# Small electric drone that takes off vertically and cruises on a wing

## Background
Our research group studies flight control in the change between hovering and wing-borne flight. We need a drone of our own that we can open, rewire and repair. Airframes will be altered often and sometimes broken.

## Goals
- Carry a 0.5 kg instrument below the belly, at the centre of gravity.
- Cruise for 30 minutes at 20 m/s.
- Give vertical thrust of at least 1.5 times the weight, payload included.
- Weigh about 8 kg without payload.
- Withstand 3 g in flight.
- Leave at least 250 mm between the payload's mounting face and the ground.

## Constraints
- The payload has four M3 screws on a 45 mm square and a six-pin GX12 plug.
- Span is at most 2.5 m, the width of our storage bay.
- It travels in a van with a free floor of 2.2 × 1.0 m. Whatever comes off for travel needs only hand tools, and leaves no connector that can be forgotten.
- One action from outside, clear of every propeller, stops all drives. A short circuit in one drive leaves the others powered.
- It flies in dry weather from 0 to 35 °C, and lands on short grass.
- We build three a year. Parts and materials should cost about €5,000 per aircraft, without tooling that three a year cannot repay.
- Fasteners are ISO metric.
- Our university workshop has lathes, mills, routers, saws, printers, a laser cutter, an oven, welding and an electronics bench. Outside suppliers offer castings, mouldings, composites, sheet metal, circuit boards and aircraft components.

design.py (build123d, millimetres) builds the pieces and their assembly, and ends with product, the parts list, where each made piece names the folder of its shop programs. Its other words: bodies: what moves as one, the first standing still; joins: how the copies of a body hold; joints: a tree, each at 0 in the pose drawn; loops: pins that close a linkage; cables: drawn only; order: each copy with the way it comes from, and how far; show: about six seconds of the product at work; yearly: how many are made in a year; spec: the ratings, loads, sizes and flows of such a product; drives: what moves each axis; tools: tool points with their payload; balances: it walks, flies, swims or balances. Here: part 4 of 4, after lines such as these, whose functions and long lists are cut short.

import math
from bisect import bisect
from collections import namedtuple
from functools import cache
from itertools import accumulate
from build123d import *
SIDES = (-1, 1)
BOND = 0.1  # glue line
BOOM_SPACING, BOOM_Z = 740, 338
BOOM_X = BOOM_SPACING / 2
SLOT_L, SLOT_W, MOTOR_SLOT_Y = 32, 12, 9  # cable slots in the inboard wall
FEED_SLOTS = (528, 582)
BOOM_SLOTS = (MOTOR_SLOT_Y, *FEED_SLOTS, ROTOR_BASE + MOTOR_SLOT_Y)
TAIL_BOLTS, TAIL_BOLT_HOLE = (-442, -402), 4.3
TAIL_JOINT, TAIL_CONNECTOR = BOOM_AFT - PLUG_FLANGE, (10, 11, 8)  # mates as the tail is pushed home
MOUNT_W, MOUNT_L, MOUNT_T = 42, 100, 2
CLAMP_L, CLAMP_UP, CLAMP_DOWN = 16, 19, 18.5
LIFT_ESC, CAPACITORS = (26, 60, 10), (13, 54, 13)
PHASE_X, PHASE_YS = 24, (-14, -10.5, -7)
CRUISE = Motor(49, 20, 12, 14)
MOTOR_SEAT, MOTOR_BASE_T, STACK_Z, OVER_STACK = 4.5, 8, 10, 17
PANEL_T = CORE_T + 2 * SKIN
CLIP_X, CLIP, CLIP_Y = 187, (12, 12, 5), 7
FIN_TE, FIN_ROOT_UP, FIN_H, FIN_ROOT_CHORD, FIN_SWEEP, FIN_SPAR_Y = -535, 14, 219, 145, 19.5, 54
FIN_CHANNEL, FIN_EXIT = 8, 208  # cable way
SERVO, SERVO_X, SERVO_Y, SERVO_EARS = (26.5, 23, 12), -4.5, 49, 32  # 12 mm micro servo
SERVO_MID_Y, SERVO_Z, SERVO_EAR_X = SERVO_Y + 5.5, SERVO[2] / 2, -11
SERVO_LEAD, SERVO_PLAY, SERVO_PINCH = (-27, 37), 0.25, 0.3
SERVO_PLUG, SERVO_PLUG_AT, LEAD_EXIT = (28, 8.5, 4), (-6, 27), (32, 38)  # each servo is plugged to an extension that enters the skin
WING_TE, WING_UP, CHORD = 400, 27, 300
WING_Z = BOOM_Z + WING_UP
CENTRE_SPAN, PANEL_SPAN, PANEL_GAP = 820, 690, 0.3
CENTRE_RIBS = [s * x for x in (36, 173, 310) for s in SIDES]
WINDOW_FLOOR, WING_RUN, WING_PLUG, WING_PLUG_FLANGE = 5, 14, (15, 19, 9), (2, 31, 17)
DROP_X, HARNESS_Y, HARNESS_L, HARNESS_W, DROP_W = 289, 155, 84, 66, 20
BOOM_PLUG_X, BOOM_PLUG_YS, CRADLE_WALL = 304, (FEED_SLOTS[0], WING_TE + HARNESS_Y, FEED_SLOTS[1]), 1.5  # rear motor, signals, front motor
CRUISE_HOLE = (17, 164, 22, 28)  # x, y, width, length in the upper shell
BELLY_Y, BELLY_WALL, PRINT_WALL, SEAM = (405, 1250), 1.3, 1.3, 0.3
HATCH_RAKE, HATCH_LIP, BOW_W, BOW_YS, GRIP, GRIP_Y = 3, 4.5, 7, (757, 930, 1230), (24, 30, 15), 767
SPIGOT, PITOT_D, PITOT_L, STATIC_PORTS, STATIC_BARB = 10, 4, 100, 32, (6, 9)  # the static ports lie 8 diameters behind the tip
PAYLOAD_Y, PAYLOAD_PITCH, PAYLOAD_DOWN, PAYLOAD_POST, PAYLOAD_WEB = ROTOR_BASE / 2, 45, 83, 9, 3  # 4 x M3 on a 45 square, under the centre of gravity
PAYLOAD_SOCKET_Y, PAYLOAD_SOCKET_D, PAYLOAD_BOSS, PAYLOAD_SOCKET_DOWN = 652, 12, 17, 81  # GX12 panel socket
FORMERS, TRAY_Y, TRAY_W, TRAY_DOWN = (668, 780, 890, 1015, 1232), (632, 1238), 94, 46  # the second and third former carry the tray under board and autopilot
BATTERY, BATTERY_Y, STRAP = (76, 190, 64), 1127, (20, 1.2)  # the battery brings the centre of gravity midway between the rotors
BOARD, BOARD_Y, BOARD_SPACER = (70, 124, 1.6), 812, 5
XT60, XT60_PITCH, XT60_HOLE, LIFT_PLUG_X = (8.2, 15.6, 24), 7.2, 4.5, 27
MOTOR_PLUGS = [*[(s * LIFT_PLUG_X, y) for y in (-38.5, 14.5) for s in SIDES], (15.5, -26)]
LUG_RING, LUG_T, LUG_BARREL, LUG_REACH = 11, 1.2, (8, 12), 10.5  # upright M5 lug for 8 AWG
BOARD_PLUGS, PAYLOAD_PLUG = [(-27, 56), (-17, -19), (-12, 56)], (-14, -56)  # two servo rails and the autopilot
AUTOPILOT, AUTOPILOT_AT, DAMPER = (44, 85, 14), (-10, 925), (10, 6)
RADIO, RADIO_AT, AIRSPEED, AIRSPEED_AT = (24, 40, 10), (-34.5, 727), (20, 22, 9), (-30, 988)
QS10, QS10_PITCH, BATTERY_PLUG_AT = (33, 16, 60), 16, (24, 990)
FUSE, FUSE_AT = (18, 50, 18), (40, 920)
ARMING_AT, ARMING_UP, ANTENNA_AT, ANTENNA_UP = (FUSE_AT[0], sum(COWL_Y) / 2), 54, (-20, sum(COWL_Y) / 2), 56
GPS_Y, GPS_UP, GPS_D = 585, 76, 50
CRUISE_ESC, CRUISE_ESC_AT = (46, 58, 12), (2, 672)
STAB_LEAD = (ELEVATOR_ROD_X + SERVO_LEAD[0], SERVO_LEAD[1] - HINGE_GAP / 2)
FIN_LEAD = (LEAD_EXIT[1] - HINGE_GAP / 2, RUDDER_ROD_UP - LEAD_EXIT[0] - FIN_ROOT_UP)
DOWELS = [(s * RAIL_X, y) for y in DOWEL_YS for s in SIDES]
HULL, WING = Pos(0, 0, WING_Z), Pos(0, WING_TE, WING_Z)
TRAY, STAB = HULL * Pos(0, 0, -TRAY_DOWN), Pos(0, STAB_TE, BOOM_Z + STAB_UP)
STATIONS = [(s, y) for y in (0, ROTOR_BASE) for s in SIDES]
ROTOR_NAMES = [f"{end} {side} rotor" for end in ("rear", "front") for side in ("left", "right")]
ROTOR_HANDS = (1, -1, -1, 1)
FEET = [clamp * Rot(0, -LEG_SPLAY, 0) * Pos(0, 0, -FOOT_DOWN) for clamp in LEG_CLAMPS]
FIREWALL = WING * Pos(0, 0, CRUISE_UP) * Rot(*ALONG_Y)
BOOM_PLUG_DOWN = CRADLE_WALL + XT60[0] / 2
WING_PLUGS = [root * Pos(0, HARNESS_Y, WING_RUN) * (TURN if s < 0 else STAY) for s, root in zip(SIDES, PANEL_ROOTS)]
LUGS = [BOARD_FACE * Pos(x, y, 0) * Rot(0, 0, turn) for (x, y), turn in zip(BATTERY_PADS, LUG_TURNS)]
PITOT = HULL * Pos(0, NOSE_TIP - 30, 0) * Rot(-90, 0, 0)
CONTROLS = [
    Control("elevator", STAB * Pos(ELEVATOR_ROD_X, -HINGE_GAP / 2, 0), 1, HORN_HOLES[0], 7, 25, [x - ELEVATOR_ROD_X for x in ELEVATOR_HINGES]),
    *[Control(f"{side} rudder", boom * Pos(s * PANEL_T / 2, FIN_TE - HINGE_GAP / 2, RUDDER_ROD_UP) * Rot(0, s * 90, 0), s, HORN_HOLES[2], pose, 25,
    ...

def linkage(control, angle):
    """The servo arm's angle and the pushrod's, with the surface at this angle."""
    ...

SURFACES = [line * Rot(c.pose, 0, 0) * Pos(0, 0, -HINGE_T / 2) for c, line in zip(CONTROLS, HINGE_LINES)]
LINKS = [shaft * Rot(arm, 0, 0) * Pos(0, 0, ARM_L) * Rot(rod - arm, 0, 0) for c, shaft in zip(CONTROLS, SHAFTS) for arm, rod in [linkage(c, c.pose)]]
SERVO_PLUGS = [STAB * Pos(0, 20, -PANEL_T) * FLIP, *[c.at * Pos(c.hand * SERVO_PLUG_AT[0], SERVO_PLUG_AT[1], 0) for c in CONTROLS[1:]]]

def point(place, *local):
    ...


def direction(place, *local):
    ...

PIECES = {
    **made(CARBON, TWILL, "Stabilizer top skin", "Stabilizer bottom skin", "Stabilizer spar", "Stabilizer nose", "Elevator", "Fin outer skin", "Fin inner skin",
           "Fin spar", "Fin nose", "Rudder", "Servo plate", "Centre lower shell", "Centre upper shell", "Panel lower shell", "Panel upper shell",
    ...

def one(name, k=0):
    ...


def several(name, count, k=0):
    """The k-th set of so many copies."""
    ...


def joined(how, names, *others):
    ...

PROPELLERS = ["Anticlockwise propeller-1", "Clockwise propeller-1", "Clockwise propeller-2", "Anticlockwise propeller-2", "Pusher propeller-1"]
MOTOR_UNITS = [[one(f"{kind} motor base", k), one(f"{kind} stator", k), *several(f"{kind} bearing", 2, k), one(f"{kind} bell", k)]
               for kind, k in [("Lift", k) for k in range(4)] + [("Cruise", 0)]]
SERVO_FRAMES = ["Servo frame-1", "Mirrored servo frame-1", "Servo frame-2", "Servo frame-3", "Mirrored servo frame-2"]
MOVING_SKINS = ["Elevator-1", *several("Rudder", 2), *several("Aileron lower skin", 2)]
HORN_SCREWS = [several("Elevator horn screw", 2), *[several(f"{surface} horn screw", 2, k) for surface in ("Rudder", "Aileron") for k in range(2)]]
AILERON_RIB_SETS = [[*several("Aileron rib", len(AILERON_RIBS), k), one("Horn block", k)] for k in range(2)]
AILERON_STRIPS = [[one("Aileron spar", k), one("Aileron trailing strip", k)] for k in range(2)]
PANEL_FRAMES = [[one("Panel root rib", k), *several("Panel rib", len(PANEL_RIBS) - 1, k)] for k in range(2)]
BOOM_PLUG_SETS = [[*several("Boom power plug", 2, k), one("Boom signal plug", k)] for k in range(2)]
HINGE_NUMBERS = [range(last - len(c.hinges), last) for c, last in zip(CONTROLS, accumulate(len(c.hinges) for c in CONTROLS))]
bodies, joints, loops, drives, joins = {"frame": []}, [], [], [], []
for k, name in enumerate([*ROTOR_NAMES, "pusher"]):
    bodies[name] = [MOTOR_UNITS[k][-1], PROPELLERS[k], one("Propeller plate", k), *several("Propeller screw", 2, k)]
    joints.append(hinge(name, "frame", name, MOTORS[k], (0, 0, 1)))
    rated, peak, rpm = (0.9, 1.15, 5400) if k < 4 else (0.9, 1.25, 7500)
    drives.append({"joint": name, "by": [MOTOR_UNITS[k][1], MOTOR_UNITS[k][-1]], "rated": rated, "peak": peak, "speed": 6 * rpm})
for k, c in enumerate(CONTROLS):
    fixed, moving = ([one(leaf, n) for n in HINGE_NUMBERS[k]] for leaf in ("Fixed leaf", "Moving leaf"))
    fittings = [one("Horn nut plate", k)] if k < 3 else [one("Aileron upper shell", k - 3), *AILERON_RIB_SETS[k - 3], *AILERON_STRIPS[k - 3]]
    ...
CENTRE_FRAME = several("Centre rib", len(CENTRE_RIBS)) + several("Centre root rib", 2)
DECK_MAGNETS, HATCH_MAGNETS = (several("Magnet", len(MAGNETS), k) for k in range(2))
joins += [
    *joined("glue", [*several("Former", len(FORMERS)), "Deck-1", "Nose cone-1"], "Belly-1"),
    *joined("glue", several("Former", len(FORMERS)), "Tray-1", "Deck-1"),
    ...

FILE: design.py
for k, side in enumerate(("Left", "Right")):
    shells, spars, fin_skins = ([one(name, k) for name in names] for names in (
        ("Panel lower shell", "Panel upper shell"), ("Panel main spar", "Panel rear spar"), ("Fin outer skin", "Fin inner skin")))
    joins += [
        *joined("glue", PANEL_FRAMES[k], *shells, *spars, one("Hinge web", k), one("Panel nose strip", k)),
        *joined("glue", [one("Hinge web", k), one("Panel nose strip", k)], *shells),
        *joined("glue", one("Servo backing", k), shells[0]),
        *joined("glue", f"{side} wing tip-1", *spars, PANEL_FRAMES[k][-1]),
        *joined("glue", AILERON_RIB_SETS[k] + AILERON_STRIPS[k], one("Aileron lower skin", k), one("Aileron upper shell", k)),
        *joined("glue", AILERON_RIB_SETS[k], one("Aileron spar", k)),
        *joined("glue", BOOM_PLUG_SETS[k], one("Plug cradle", k)),  # by their sockets; the plugs come away with the boom
        *joined("press", one("Lock insert", k), one("Front hard point", 2 * k)),
        *joined("glue", [one("Rear sleeve", k), one("Front sleeve", k), one("Tail plug", k)], one("Boom", k)),
        *joined("press", one("Boom cap", k), one("Boom", k)),
        *joined("glue", several("Slot edging", len(BOOM_SLOTS), k), one("Boom", k)),
        *joined("glue", one("Tail socket", k), one("Tail plug", k)),
        *joined("glue", one("Tail connector", k), one("Fin root", k)),
        *joined("glue", one("Joiner doubler", k), spars[0]),
        *joined("glue", one("Wing socket", k), CENTRE_FRAME[k - 2]),
        *joined("glue", one("Wing plug", k), one("Panel root rib", k)),
        *joined("glue", [one("Fin core", k), one("Fin spar", k), one("Fin root", k), f"{side} corner cap-1"], *fin_skins),
        *joined("glue", one("Fin nose", k), one("Fin core", k)),
        *joined("glue", [one("Fin root", k), f"{side} corner cap-1"], one("Fin core", k)),
        *joined("glue", f"{side} corner cap-1", "Stabilizer top skin-1", "Stabilizer bottom skin-1", "Stabilizer core-1"),
    ]
for k in range(4):
    joins += [
        *joined("clamp", [one("Leg clamp", k), one("Leg clamp cap", k), *several("Motor clamp", 2, k)], one("Boom", k % 2)),
        *joined("clamp", one("Wing saddle", k), one(("Rear sleeve", "Front sleeve")[k // 2], k % 2)),
        *joined("press", several("Saddle insert", 2, k), one("Wing saddle", k)),
        *joined("glue", several("Saddle pin", 2, k), one("Wing saddle", k)),
        *joined("glue", one("Capacitor pack", k), one("Lift controller", k)),
        *joined("glue", one("Leg", k), one("Leg clamp", k)),
        *joined("press", one("Foot", k), one("Leg", k)),
        *joined("glue", one("Lift controller", k), one("Controller tray", k)),  # on heat-conducting tape
    ]
for k in range(8):
    joins += joined("press", several("Clamp insert", 2, k), one("Motor clamp", k)) + joined("glue", one("Clamp pin", k), one("Motor clamp", k))


# ---------------------------------------------------------------- order of assembly

UP, DOWN, FORE, AFT = (0, 0, 1), (0, 0, -1), (0, 1, 0), (0, -1, 0)


def put(names, way=None, travel=30):
    return {"put": [names] if isinstance(names, str) else names, **({"from": list(way), "travel": travel} if way else {})}


def aside(name, steps, way, travel):
    """Builds a group aside, and then brings it in."""
    return [{"group": name, "steps": steps}, put(f"@{name}", way, travel)]


def control_steps(k):
    c = CONTROLS[k]
    out, face, shaft = direction(c.at, 0, 0, 1), direction(SURFACES[k], 0, 0, 1), direction(c.at, c.hand, 0, 0)
    back, to_horn, to_arm = direction(SURFACES[k], 0, 0, -1), direction(LINKS[k], 0, 1, 0), direction(LINKS[k], 0, -1, 0)
    if k < 3:
        surface = [put(MOVING_SKINS[k]), put(one("Horn", k), face), put(one("Horn nut plate", k), back), put(HORN_SCREWS[k], face)]
    else:
        surface = [put(MOVING_SKINS[k]), put(AILERON_RIB_SETS[k - 3], back), put(AILERON_STRIPS[k - 3], back), put(one("Aileron upper shell", k - 3), back),
                   put(one("Horn", k), face), put(HORN_SCREWS[k], face)]
    nuts = several("Rod nut", 2, k)
    return [
        *[put([one("Fixed leaf", n), one("Moving leaf", n)], out) for n in HINGE_NUMBERS[k]],
        *aside(c.name, surface, direction(SURFACES[k], 0, -1, 0), 80),
        put(SERVO_FRAMES[k], out),
        *aside(f"{c.name} servo", [put([one("Servo case", k), one("Servo output", k)]), put(one("Servo arm", k), shaft), put(one("Arm screw", k), shaft)], out, 30),
        put(one("Servo plate", k), out), put(several("Plate screw", 2, k), out), put(one("Servo plug", k), direction(SERVO_PLUGS[k], 0, 0, 1)),
        *aside(f"{c.name} link", [put(one("Pushrod", k)), put(nuts[0], to_arm), put(nuts[1], to_horn), put(one("Arm clevis", k), to_arm),
                                  put([one("Horn clevis", k), one("Clevis ferrule", k)], to_horn)], out, 30),
        put(several("Clevis pin", 2, k), shaft, 10),
        *[put(clip, way, 4) for clip, way in zip(several("Pin clip", 2, k), (to_arm, to_horn))],
    ]


def fuselage_steps():
    tray = [put("Tray-1"), put(several("Board nut", 4), DOWN), put(several("Battery stop", 2), UP)]
    mount = [put("Payload mount-1"), put([*several("Payload insert", 4), "Payload socket-1"], DOWN, 15)]
    deck = [put("Deck-1"), put(several("T-nut", 6), DOWN), put("Deck beam-1", DOWN), put(DECK_MAGNETS, UP)]
    return [put("Belly-1"), put(several("Former", len(FORMERS)), UP, 90), *aside("payload mount", mount, UP, 90), *aside("tray", tray, UP, 70), *aside("deck", deck, UP, 20),
            *aside("nose", [put("Nose cone-1"), put("Pitot tube-1", AFT, 240)], FORE, 30)]


def centre_steps():
    frame = [put("Centre rib-1"), put(["Centre main spar-1", "Centre rear spar-1"], (1, 0, 0), 500), put(["Front hard point-2", "Rear hard point-2"], (1, 0, 0), 460)]
    for k, s in enumerate(SIDES):
        ribs = [one("Centre rib", n) for n, x in enumerate(CENTRE_RIBS) if x * s > 0 and n]
        point_steps = [put(one("Front hard point", 2 * k)), put(one("Lock insert", k), DOWN, 10)]
        root_steps = [put(one("Centre root rib", k)), put(one("Wing socket", k), (-s, 0, 0))]
        frame += [*[put(name, (s, 0, 0), 390) for name in ribs], *aside(f"hard point {k + 1}", point_steps, (s, 0, 0), 90),
                  put(one("Rear hard point", 2 * k), (s, 0, 0), 90), *aside(f"root rib {k + 1}", root_steps, (s, 0, 0), 30)]
    # The wing's harness is laid in before the upper skin goes on; it ends in plugs at the fuselage, the booms and the panels
    return [*frame, put("Centre lower shell-1", DOWN, 50), put("Centre trailing strip-1", UP),
            put(["Harness edging-1", *several("Drop edging", 2), *several("Plug cradle", 2)], DOWN), put(BOOM_PLUG_SETS[0] + BOOM_PLUG_SETS[1], DOWN),
            put("Centre upper shell-1", UP, 50), put("Centre nose strip-1", FORE, 50), put("Phase edging-1", UP)]


def panel_steps(k):
    out, inboard, ribs = (SIDES[k], 0, 0), (-SIDES[k], 0, 0), PANEL_FRAMES[k]
    return [put(ribs[0]), put([one("Panel main spar", k), one("Panel rear spar", k)], out, 220), put(one("Joiner doubler", k), inboard, 340),
            put(one("Wing plug", k), out), *[put(name, out, 640) for name in ribs[1:]],
            put(one("Panel lower shell", k), DOWN, 50), put(one("Hinge web", k), AFT), put(one("Servo backing", k), UP, 50), put(one("Panel upper shell", k), UP, 50),
            put(one("Panel nose strip", k), FORE, 50), put(f"{('Left', 'Right')[k]} wing tip-1", out), *control_steps(3 + k)]


def motor_steps(k, plate, way):
    return [put(MOTOR_UNITS[k]), put(plate, way), put(several("Motor screw", 4, k), way)]


def boom_steps(k):
    outboard, inboard = (SIDES[k], 0, 0), (-SIDES[k], 0, 0)
    steps = [put(one("Boom", k)), put(one("Rear sleeve", k), FORE, 960), put(one("Front sleeve", k), FORE, 700)]
    steps += aside(f"tail plug {k + 1}", [put(one("Tail plug", k)), put(one("Tail socket", k), AFT)], AFT, 110)
    for n in (k, k + 2):
        steps += aside(f"saddle {n + 1}", [put(one("Wing saddle", n)), put(several("Saddle insert", 2, n), UP, 10)], FORE, 820)
        for pin, washer, way in zip(several("Saddle pin", 2, n), several("Saddle washer", 2, n), (inboard, outboard)):
            steps += [put(pin, way, 15), put(washer, way, 15)]
        steps += [put(one("Saddle screw", n), outboard), put(one("Saddle nut", n), inboard, 15)]
    for station, way, ends in ((k, AFT, (1, 0)), (k + 2, FORE, (0, 1))):
        for n in (2 * station + end for end in ends):
            top, bottom = several("Clamp insert", 2, n)
            steps += aside(f"motor clamp {n + 1}", [put(one("Motor clamp", n)), put(top, UP, 10), put(bottom, DOWN, 10)], way, 560)
            steps += [put(one("Clamp pin", n), inboard, 15), put(one("Pinch nut", n), DOWN, 10), put(one("Pinch screw", n), UP)]
        steps += aside(f"lift motor {station + 1}", motor_steps(station, one("Motor plate", station), DOWN), UP, 30)
        steps += aside(f"lift controller {station + 1}", [put(one("Controller tray", station)), put(one("Lift controller", station), DOWN),
                                                          put(one("Capacitor pack", station), outboard)], DOWN, 30)
        for face, way in enumerate((UP, DOWN)):
            steps += [put(several(name, 4, station)[face::2], way) for name in ("Mount washer", "Mount screw")]
        down_leg = direction(FEET[station], 0, 0, -1)
        steps += aside(f"leg {station + 1}", [put(one("Leg clamp", station)), put(several("Leg clamp nut", 4, station), DOWN, 15),
                                              put(one("Leg", station), down_leg, 40), put(one("Foot", station), down_leg)], DOWN, 30)
        steps += [put(one("Leg clamp cap", station), UP), put(several("Leg clamp screw", 4, station), UP, 45)]
    return [*steps, put(several("Slot edging", len(BOOM_SLOTS), k), inboard, 15), put(one("Boom cap", k), FORE)]


def tail_steps():
    steps = [put("Stabilizer bottom skin-1"), put("Stabilizer core-1", UP), put("Stabilizer spar-1", UP), put("Stabilizer top skin-1", UP),
             put("Stabilizer nose-1", FORE), put(several("Lead clip", 2), DOWN)]
    for k, s in enumerate(SIDES):
        out = (s, 0, 0)
        fin = [put(one("Fin inner skin", k)), *[put(one(name, k), out) for name in ("Fin core", "Fin spar", "Fin outer skin")], put(one("Fin nose", k), FORE),
               *aside(f"fin root {k + 1}", [put(one("Fin root", k)), put(one("Tail connector", k), FORE, 110)], DOWN, 30)]
        steps += [put(f"{('Left', 'Right')[k]} corner cap-1", out), *aside(f"fin {k + 1}", fin, DOWN, 40)]
    return [*steps, *control_steps(0), *control_steps(1), *control_steps(2)]


order = [*fuselage_steps(), *aside("wing centre", centre_steps(), UP, 30), put(several("Bolt washer", 2, 1), UP, 50), put(several("Wing bolt", 2), UP, 50)]
order += aside("fairing", [put("Fairing-1"), put(several("Firewall insert", 4), AFT, 10), put("Satellite receiver-1", UP)], UP, 60)
order += [put(several("Bolt washer", 2), UP, 60), put(several("Fairing bolt", 2), UP, 90)]
order += [*aside("cruise motor", motor_steps(4, "Firewall-1", FORE), AFT, 30), put(several("Firewall screw", 4), AFT)]
for k in range(2):
    order += [*aside(f"boom {k + 1}", boom_steps(k), DOWN, 30), put(several("Bolt washer", 2, k + 2) + several("Bolt washer", 2, k + 4), UP, 50),
              put(several("Saddle bolt", 2, k) + several("Saddle bolt", 2, k + 2), UP, 50)]
order += aside("tail", tail_steps(), AFT, 130)
for k, s in enumerate(SIDES):
    order += [put(several("Tail bolt", 2, k), (-s, 0, 0), 45), put(several("Tail nut", 2, k), (s, 0, 0), 15),
              *aside(f"wing panel {k + 1}", panel_steps(k), (s, 0, 0), 220), put(one("Lock screw", k), UP, 45)]
order += [put("Radio-1", UP, 60), {"put": ["Cruise controller-1"], "path": [[0, 0, 16], [0, 70, 0], [0, 0, 60]]},
          *aside("cowl", [put("Cowl-1"), put(["Aerial-1", "Arming socket-1"], UP)], UP, 60), put(several("Cowl screw", 2), UP, 50),
          put([*several("Board spacer", 4), *several("Damper", 4), "Airspeed sensor-1", "Battery plug-1", "Main fuse-1"], UP, 60), put("Autopilot-1", UP, 60),
          *aside("board", [put("Power board-1"), put(several("Terminal nut", 2), DOWN), put(several("Motor plug", 5), UP)], UP, 60), put(several("Board screw", 4), UP, 60),
          put(several("Cable lug", 2), UP, 60), put(several("Terminal screw", 2), UP, 60)]
order += [put("Battery-1", UP, 80), {"put": several("Battery strap", 2), "in_place": "threaded"},
          *aside("hatch", [put("Hatch frame-1"), put([*HATCH_MAGNETS, *several("Hatch dowel", len(DOWELS))], DOWN, 15),
                           put(several("Hatch bow", len(BOW_YS)), UP), put("Hatch-1", UP, 60), put("Hatch grip-1", UP)], UP, 60)]
for k, way in enumerate([UP] * 4 + [AFT]):
    order += [put(PROPELLERS[k], way), put(one("Propeller plate", k), way), put(several("Propeller screw", 2, k), way)]
order += aside("arming key", [put("Arming key-1"), put("Arming lever-1", UP), put("Lever pin-1", (1, 0, 0))], UP, 30)


# ---------------------------------------------------------------- cables

POLES = ("red", "black")
BOARD_TOP = -TRAY_DOWN + BOARD_SPACER + BOARD[2]
AUTOPILOT_TOP = -TRAY_DOWN + DAMPER[1] + AUTOPILOT[2]
LOOM_RUN, LOOP_OUT = -13, (50, 28)  # height of the run under the deck; reach of the loops at the mounts
DIP_Y, DIP, LEAD_PITCH = (750, 712), 22, 4.5  # the leads dip under the deck
SIGNAL_YS = [BOOM_PLUG_YS[1] + 3 * (n - 1.5) for n in range(4)]  # rear controller, rudder, elevator, front controller
PLUG_TOP, PHASE_Y = BOARD_TOP + XT60[2], WING_TE + CRUISE_HOLE[1]
ESC_DOWN = CLAMP_DOWN + MOUNT_T + LIFT_ESC[2] / 2


def cable(d, colour, corners):
    """A cable through corners, each rounded to a little over three diameters."""
    corners, radius = [Vector(c) for c in corners], 3.2 * d
    ways = [(b - a).normalized() for a, b in zip(corners, corners[1:])]
    through = [(corners[0], ways[0])]
    for corner, u, v in zip(corners[1:], ways, ways[1:]):
        half = math.radians(u.get_angle(v)) / 2
        middle = corner + (v - u).normalized() * radius * (1 / math.cos(half) - 1)
        through += [(corner - u * radius * math.tan(half), u), *[(middle, (u + v).normalized())] * (half > 0.5), (corner + v * radius * math.tan(half), v)]
    through.append((corners[-1], ways[-1]))
    return {"d": d, "finish": f"{colour} rubber", "through": [["frame", [round(x, 2) for x in at], [round(x, 4) for x in way]] for at, way in through]}


def hull(*spots):
    return [point(HULL, *spot) for spot in spots]


def along_boom(s, *spots):
    """Spots as (inboard, y, up) from a boom's axis."""
    return [(s * (BOOM_X - inboard), y, BOOM_Z + up) for inboard, y, up in spots]


def from_servo_rail(channel, y, height=WING_RUN):
    """From a channel of the autopilot aft over the board and under the deck, to a height at y."""
    x, rail = AUTOPILOT_AT[0] + 2.6 * (channel - 5.5), AUTOPILOT_AT[1] - 35.5
    return hull((x, rail, AUTOPILOT_TOP + 2), (x, rail, -4), (x, DIP_Y[0], -4), (x, DIP_Y[1], LOOM_RUN), (x, y, LOOM_RUN), (x, y, height))


def to_boom_plug(s, y):
    """Out along the wing at y, and down through its skin to a socket in the cradle."""
    return hull((s * (DROP_X - 17), y, WING_RUN), (s * (DROP_X + 7), y, -BOOM_PLUG_DOWN), (s * BOOM_PLUG_X, y, -BOOM_PLUG_DOWN))


def into_boom(s, y, slot_y, inboard, up):
    """From a plug under the wing down beside the boom, and in through its slot."""
    x = BOOM_PLUG_X + XT60[2]
    return [*hull((s * x, y, -BOOM_PLUG_DOWN), (s * (x + 6), y, -BOOM_PLUG_DOWN)), *along_boom(s, (19, slot_y, up), (inboard, slot_y, up))]


def to_controller(s, y, inboard, up, reach):
    return along_boom(s, (inboard, y, up), (reach, y, up), (reach, y, -ESC_DOWN), (LIFT_ESC[0] / 2, y, -ESC_DOWN))


def to_tail_socket(s, across):
    """Along the boom, and through the tail plug's groove."""
    back = TAIL_JOINT + TAIL_CONNECTOR[0]
    return along_boom(s, (-6, TAIL_BOLTS[1] + 60, across), (across, TAIL_BOLTS[1] + 20, 7.5), (across, TAIL_BOLTS[0] - 6, 7.5), (across, back + 3, 1), (across, back, 1))


def up_fin(s, across, y, up):
    """From the tail connector out of the root fitting's open end, and up the fin's channel."""
    return along_boom(s, (across, TAIL_JOINT - TAIL_CONNECTOR[0], 1), (across, y, 1), (across, y, up))


def on_control(k, *spots):
    return [point(CONTROLS[k].at, CONTROLS[k].hand * x, y, z) for x, y, z in spots]


def servo_lead(k):
    """A rudder's or aileron's servo lead, from its plug into the frame."""
    x, y, z = SERVO_LEAD[0], SERVO_PLUG_AT[1], SERVO_PLUG[2] / 2
    return on_control(k, (SERVO_PLUG_AT[0] - SERVO_PLUG[0] / 2, y, z), (x, y, z), (x, SERVO_MID_Y - SERVO[1] / 2, SERVO_Z))


def out_of_skin(k):
    """An extension lead, from the slot in the skin round the frame's corner to the servo's plug."""
    (x, y), end, z = LEAD_EXIT, SERVO_PLUG_AT[0] + SERVO_PLUG[0] / 2, SERVO_PLUG[2] / 2
    return on_control(k, (x - 3, y, z), (x - 10, y, z), (end + 3, SERVO_PLUG_AT[1], z), (end, SERVO_PLUG_AT[1], z))


# Supply rails
#   22.2 V: battery (16 Ah, 240 A) - QS10 plug (180 A, 300 A peak) - 175 A fuse - arming key - lugs on the power board and its shunt, 8 AWG.
#           58 A in hover; 4 x 40 + 55 = 215 A for seconds with every motor at its peak, which the fuse carries for minutes.
#           Each controller has a fuse and an XT60 of its own on the board, so that a short takes out one drive only:
#           four lift controllers (60 A, 40 A drawn at most, 50 A fuse) on 14 AWG pairs through wing, boom plug and boom, each with 2000 uF at its input,
#           and the cruise controller (80 A, 55 A drawn at most, 60 A fuse) on 12 AWG. The payload socket has 3 A, fused, and a serial line to the autopilot.
#           Each motor hangs on three phases of its controller, which senses position from them and brakes through them.
#   6 V, 2 x 5 A: two fused regulators on the power board - the autopilot's two servo rails - boom, tail and wing connectors - the plug of each servo
#           (0.5 A at work, 1.2 A stalled, potentiometer inside). One rail has the elevator and the left rudder and aileron (3.6 A stalled),
#           the other the right rudder and aileron (2.4 A). Each servo has one channel; the elevator's lead climbs the right fin.
#   5 V, 3 A: fused regulator on the power board - autopilot (with the current and voltage signals) - radio, satellite receiver, airspeed sensor.
#   Stop: the arming key, prised out by its lever, cuts every drive; the safety switch on the satellite receiver and the radio's kill channel block the outputs.
cables = []
for k, (s, y) in enumerate(STATIONS):
    (plug_x, plug_y), slot, feed, signal = MOTOR_PLUGS[k], y + MOTOR_SLOT_Y, FEED_SLOTS[k // 2], SIGNAL_YS[-(k // 2)]
    for n, pole, side, reach in zip((2 * (k // 2), 2 * (k // 2) + 1), POLES, SIDES, LOOP_OUT):
        pin_y, z, riser = BOARD_Y + plug_y + side * XT60_PITCH / 2, -4 + n * LEAD_PITCH, feed + side * XT60_PITCH / 2
        run = [(pin_y, PLUG_TOP), (pin_y, z), (DIP_Y[0], z), (DIP_Y[1], z - DIP), (riser, z - DIP), (riser, WING_RUN)]
        can, lead = -(LIFT_ESC[0] + CAPACITORS[0]) / 2, -ESC_DOWN + 2 * side
        cables += [cable(3.5, pole, [*hull(*[(plug_x, *spot) for spot in run]), *to_boom_plug(s, riser)]),
                   cable(3.5, pole, [*into_boom(s, riser, riser, 0, 2.6 * side), *to_controller(s, slot + 6 * side, 0, 2.6 * side, reach)]),
                   cable(1.5, pole, along_boom(s, *[(x, y + ahead, lead) for x, ahead in ((can, CAPACITORS[1] / 2), (can, 36), (-8, 36), (-8, LIFT_ESC[1] / 2))]))]
    cables += [cable(1.5, "black", [*from_servo_rail(k, signal), *to_boom_plug(s, signal)]),
               cable(1.5, "black", [*into_boom(s, signal, feed + math.copysign(7.5, signal - feed), 4, 0), *to_controller(s, slot, 4, 0, LOOP_OUT[1])])]
    cables += [cable(2.5, "black", along_boom(s, (PHASE_X, y + phase, CLAMP_UP + MOUNT_T), (PHASE_X, y + phase, -ESC_DOWN), (LIFT_ESC[0] / 2, y + phase, -ESC_DOWN)))
               for phase in PHASE_YS]

CHANNEL_Y, UNDER_STAB = FIN_TE + FIN_LEAD[0], -PANEL_T - SERVO_PLUG[2] / 2
for s, channel, signal, across in ((-1, 4, SIGNAL_YS[1], -1), (1, 7, SIGNAL_YS[1], -1), (1, 6, SIGNAL_YS[2], 1)):  # rudders and elevator
    cables += [cable(1.5, "orange", [*from_servo_rail(channel, signal), *to_boom_plug(s, signal)]),
               cable(1.5, "orange", [*into_boom(s, signal, FEED_SLOTS[0] + 10.5 + across, -6, across), *to_tail_socket(s, across)])]
for k, (s, channel) in enumerate(zip(SIDES, (5, 8))):
    (exit_x, exit_y), socket_x, over = LEAD_EXIT, -PANEL_GAP - WING_PLUG[0], 5
    cables += [
        cable(1.5, "blue", [*up_fin(s, -1, CHANNEL_Y - 1, FIN_ROOT_UP + FIN_LEAD[1] - 3), *out_of_skin(1 + k)]),
        cable(1.5, "orange", [*from_servo_rail(channel, WING_TE + HARNESS_Y, WING_RUN + over),
                              *[point(WING_PLUGS[k], socket_x - back, 0, up) for back, up in ((40, over), (15, 0), (0, 0))]]),
        cable(1.5, "orange", [point(WING_PLUGS[k], WING_PLUG[0], 0, 0), point(WING_PLUGS[k], 2 * WING_PLUG[0], 0, 0),
                              *on_control(3 + k, (exit_x + 7, 70, -WING_RUN), (exit_x + 7, exit_y, -11)), *out_of_skin(3 + k)]),
        *[cable(1.5, "orange", servo_lead(n)) for n in (1 + k, 3 + k)],
    ]
cables += [
    cable(1.5, "#a8381c", [*up_fin(1, 1, CHANNEL_Y + 1, FIN_ROOT_UP + FIN_EXIT), *along_boom(1, (32, CHANNEL_Y + 1, FIN_ROOT_UP + FIN_EXIT)),
                           *[point(STAB, x, y, UNDER_STAB) for x, y in ((270, CLIP_Y + 2.2), (60, CLIP_Y + 2.2), (46, 4.5), (26, 4.5), (20, 20), (SERVO_PLUG[0] / 2, 20))]]),
    cable(1.5, "#a8381c", [*[point(STAB, x, y, UNDER_STAB) for x, y in ((-SERVO_PLUG[0] / 2, 20), (-21, 20), (-25, 3), (-38, 3), STAB_LEAD)],
                           *on_control(0, (*SERVO_LEAD, 9), (SERVO_LEAD[0], SERVO_MID_Y - SERVO[1] / 2, 9))]),
]

ESC_AFT, ESC_FORE, ESC_Z = *(CRUISE_ESC_AT[1] + s * CRUISE_ESC[1] / 2 for s in SIDES), CRUISE_ESC[2] / 2 - TRAY_DOWN
for pole, side, z, aside_x in zip(POLES, SIDES, (-2, 3), (0, 6)):
    x, pin_y = MOTOR_PLUGS[4][0], BOARD_Y + MOTOR_PLUGS[4][1] + side * XT60_PITCH / 2
    cables.append(cable(4, pole, hull((x, pin_y, PLUG_TOP), (x, pin_y, z), (x + aside_x, DIP_Y[0] + 10, z), (x + aside_x, ESC_FORE + 12, ESC_Z), (x + aside_x, ESC_FORE, ESC_Z))))
cables.append(cable(1.5, "black", from_servo_rail(10, ESC_FORE - 10, CRUISE_ESC[2] - TRAY_DOWN)))
# The cruise phases go through the arch under the firewall, and turn up into the rim of the motor's base
PHASE_OUTLET = MOUNT_T + (MOTOR_SEAT + MOTOR_BASE_T) / 2 + BOND
cables += [cable(3.5, "black", [*hull((x, ESC_AFT, ESC_Z), (x, PHASE_Y, ESC_Z), (x, PHASE_Y, 54), (across, 505, 52)),
                                point(FIREWALL, across, -41.5, PHASE_OUTLET), point(FIREWALL, across, 2 - CRUISE.d / 2, PHASE_OUTLET)])
           for across in (-4, 0, 4) for x in [CRUISE_HOLE[0] + across]]

(PLUS_X, PLUS_Y, _), (MINUS_X, MINUS_Y, _) = (point(lug, LUG_REACH, 0, 0) for lug in LUGS)
PLUG_PLUS, PLUG_MINUS = (BATTERY_PLUG_AT[0] - s * QS10_PITCH / 2 for s in SIDES)
LUG_TOP, SOCKET_TOP, (OUTLET_X, OUTLET_Y) = BOARD_TOP + LUG_BARREL[1], 8 - PAYLOAD_SOCKET_DOWN, (PAYLOAD_PLUG[0], BOARD_Y + PAYLOAD_PLUG[1])
PLUG_Y, PLUG_AFT, LOW_RUN, BATTERY_LEADS_Y = BATTERY_PLUG_AT[1], BATTERY_PLUG_AT[1] - QS10[1] / 2, 6.5 - TRAY_DOWN, BATTERY_Y - BATTERY[1] / 2 + 13
(KEY_X, KEY_Y), SOCKET_Z, (FUSE_AFT, FUSE_FORE) = ARMING_AT, ARMING_UP - 16, (FUSE_AT[1] + s * FUSE[1] / 2 for s in SIDES)
KEY_IN, KEY_OUT = (KEY_Y + s * QS10_PITCH / 2 for s in SIDES)
PORT_X, PORT_Y, PORT_Z, PILOT_SIDE = AUTOPILOT_AT[0] - 10, AUTOPILOT_AT[1], AUTOPILOT_TOP - 3, AUTOPILOT_AT[0] - AUTOPILOT[0] / 2
cables += [
    *[cable(6.4, pole, hull((x, BATTERY_LEADS_Y, BATTERY[2] - TRAY_DOWN), (x, BATTERY_LEADS_Y, 39), (x, PLUG_Y, 39), (x, PLUG_Y, QS10[2] - TRAY_DOWN)))
      for pole, x in zip(POLES, (PLUG_PLUS, PLUG_MINUS))],
    cable(6.4, "red", hull((PLUG_PLUS, PLUG_AFT, LOW_RUN), (PLUG_PLUS, PLUG_AFT - 8, LOW_RUN), (KEY_X, FUSE_FORE + 8, LOW_RUN), (KEY_X, FUSE_FORE, LOW_RUN))),
    cable(6.4, "red", hull((KEY_X, FUSE_AFT, LOW_RUN), (KEY_X, KEY_IN, LOW_RUN), (KEY_X, KEY_IN, SOCKET_Z))),
    cable(6.4, "red", hull((KEY_X, KEY_OUT, SOCKET_Z), (KEY_X, KEY_OUT, 17), (KEY_X, 790, 17), (PLUS_X, PLUS_Y, 17), (PLUS_X, PLUS_Y, LUG_TOP))),
    cable(6.4, "black", hull((PLUG_MINUS, PLUG_AFT, LOW_RUN), (PLUG_MINUS, 970, LOW_RUN), (PLUG_MINUS + 6, 920, -5), (MINUS_X, MINUS_Y, -5), (MINUS_X, MINUS_Y, LUG_TOP))),
    *[cable(3, "grey", hull((x, BOARD_Y + y, BOARD_TOP), (x, BOARD_Y + y, z), *[(x, 868, z)] * (y < 0), (PILOT_SIDE - 10, 888, z), (PILOT_SIDE - 10, port, -32), (PILOT_SIDE, port, -32)))
      for (x, y), z, port in zip(BOARD_PLUGS, (-24, -19, -14), (PORT_Y - 15, PORT_Y + 2, PORT_Y + 20))],
    cable(3, "red", hull((-2, PAYLOAD_SOCKET_Y, SOCKET_TOP), (-2, PAYLOAD_SOCKET_Y, -62), (-6, 733, -62), (-6, 733, -25), (OUTLET_X, OUTLET_Y, -25), (OUTLET_X, OUTLET_Y, BOARD_TOP))),
    cable(2, "grey", hull((2, PAYLOAD_SOCKET_Y, SOCKET_TOP), (2, PAYLOAD_SOCKET_Y, -62), (7, 733, -62), (7, 733, -20), (7, 900, -16), (0, PORT_Y + 4, -16), (0, PORT_Y + 4, PORT_Z))),
    cable(2.5, "black", hull((0, GPS_Y, GPS_UP), (0, GPS_Y, 58), (-8, 700, 38), (PORT_X, 800, 24), (PORT_X, PORT_Y + 16, 10), (PORT_X, PORT_Y + 16, PORT_Z))),
    cable(1.8, "black", hull((*ANTENNA_AT, ANTENNA_UP - 8), (*ANTENNA_AT, 30), (RADIO_AT[0], RADIO_AT[1] - 12, 12), (RADIO_AT[0], RADIO_AT[1] - 12, RADIO[2] - TRAY_DOWN))),
    cable(2, "grey", hull((-40, RADIO_AT[1] + 10, RADIO[2] - TRAY_DOWN), (-40, RADIO_AT[1] + 10, 3), (-40, 860, 3), (PORT_X, PORT_Y + 4, 3), (PORT_X, PORT_Y + 4, PORT_Z))),
    cable(2, "grey", hull((*AIRSPEED_AT, AIRSPEED[2] - TRAY_DOWN), (*AIRSPEED_AT, -14), (PORT_X, PORT_Y + 28, -14), (PORT_X, PORT_Y + 28, PORT_Z))),
    # Hoses of the total and of the static pressure
    *[cable(3, "white", [*start, *hull((-43, BELLY_Y[1] + 10, z), (-43, 1030, z), (x, 1009, -41), (x, AIRSPEED_AT[1] + AIRSPEED[1] / 2, -41))])
      for start, z, x in (([point(PITOT, 0, 0, -back) for back in (0, 45)], -24, -36),
                          ([point(PITOT * Pos(0, 0, STATIC_BARB[0]) * Rot(0, -135, 0), 0, 0, STATIC_BARB[1] + out) for out in (0, 12)], -19, -26))],
]


def spin(turns):
    return {name: hand * 360 * turns for name, hand in zip(ROTOR_NAMES, ROTOR_HANDS)}


def stick(*shares):
    """Servo angles that give elevator, rudders and ailerons these shares of their throws."""
    return {f"{c.name} servo": round(linkage(c, share * c.throw)[0] - linkage(c, c.pose)[0], 1) for c, share in zip(CONTROLS, shares)}


product = {
    "name": "Twin-boom VTOL fixed-wing drone",
    "yearly": 3,
    "pieces": PIECES,
    "bodies": bodies,
    "joins": joins,
    "joints": joints,
    "loops": loops,
    "drives": drives,
    "tools": [{"on": "Payload mount-1", "at": [0, PAYLOAD_Y, WING_Z - PAYLOAD_DOWN], "payload_kg": 0.5}],
    "balances": True,  # it flies
    "cables": cables,
    "order": order,
    "show": [
        {"move": {**spin(3), **stick(0, 0, 0, 0, 0)}, "seconds": 1.5, "steady": True},
        {"move": {**spin(6), "pusher": 1080, **stick(-0.9, 0, 0, 0, 0)}, "seconds": 1.5, "steady": True},
        {"move": {"pusher": 2160, **stick(0.9, 0.9, -0.9, 0.9, -0.9)}, "seconds": 1.2, "steady": True},
        {"move": {"pusher": 3240, **stick(-0.5, -0.9, 0.9, -0.9, 0.9)}, "seconds": 1.2, "steady": True},
        {"move": {**spin(8), "pusher": 3600, **stick(0, 0, 0, 0, 0)}, "seconds": 1, "steady": True},
    ],
    "spec": {
        "grams": 8000,
        "volts": 22.2,
        "loads": [*[{"on": name, "newtons": 41, "way": list(UP)} for name in several("Motor plate", 4)], {"on": "Firewall-1", "newtons": 38, "way": list(FORE)},  # full thrust
                  {"on": "Payload mount-1", "newtons": 15, "way": list(DOWN)}],  # the payload at 3 g
    },
}
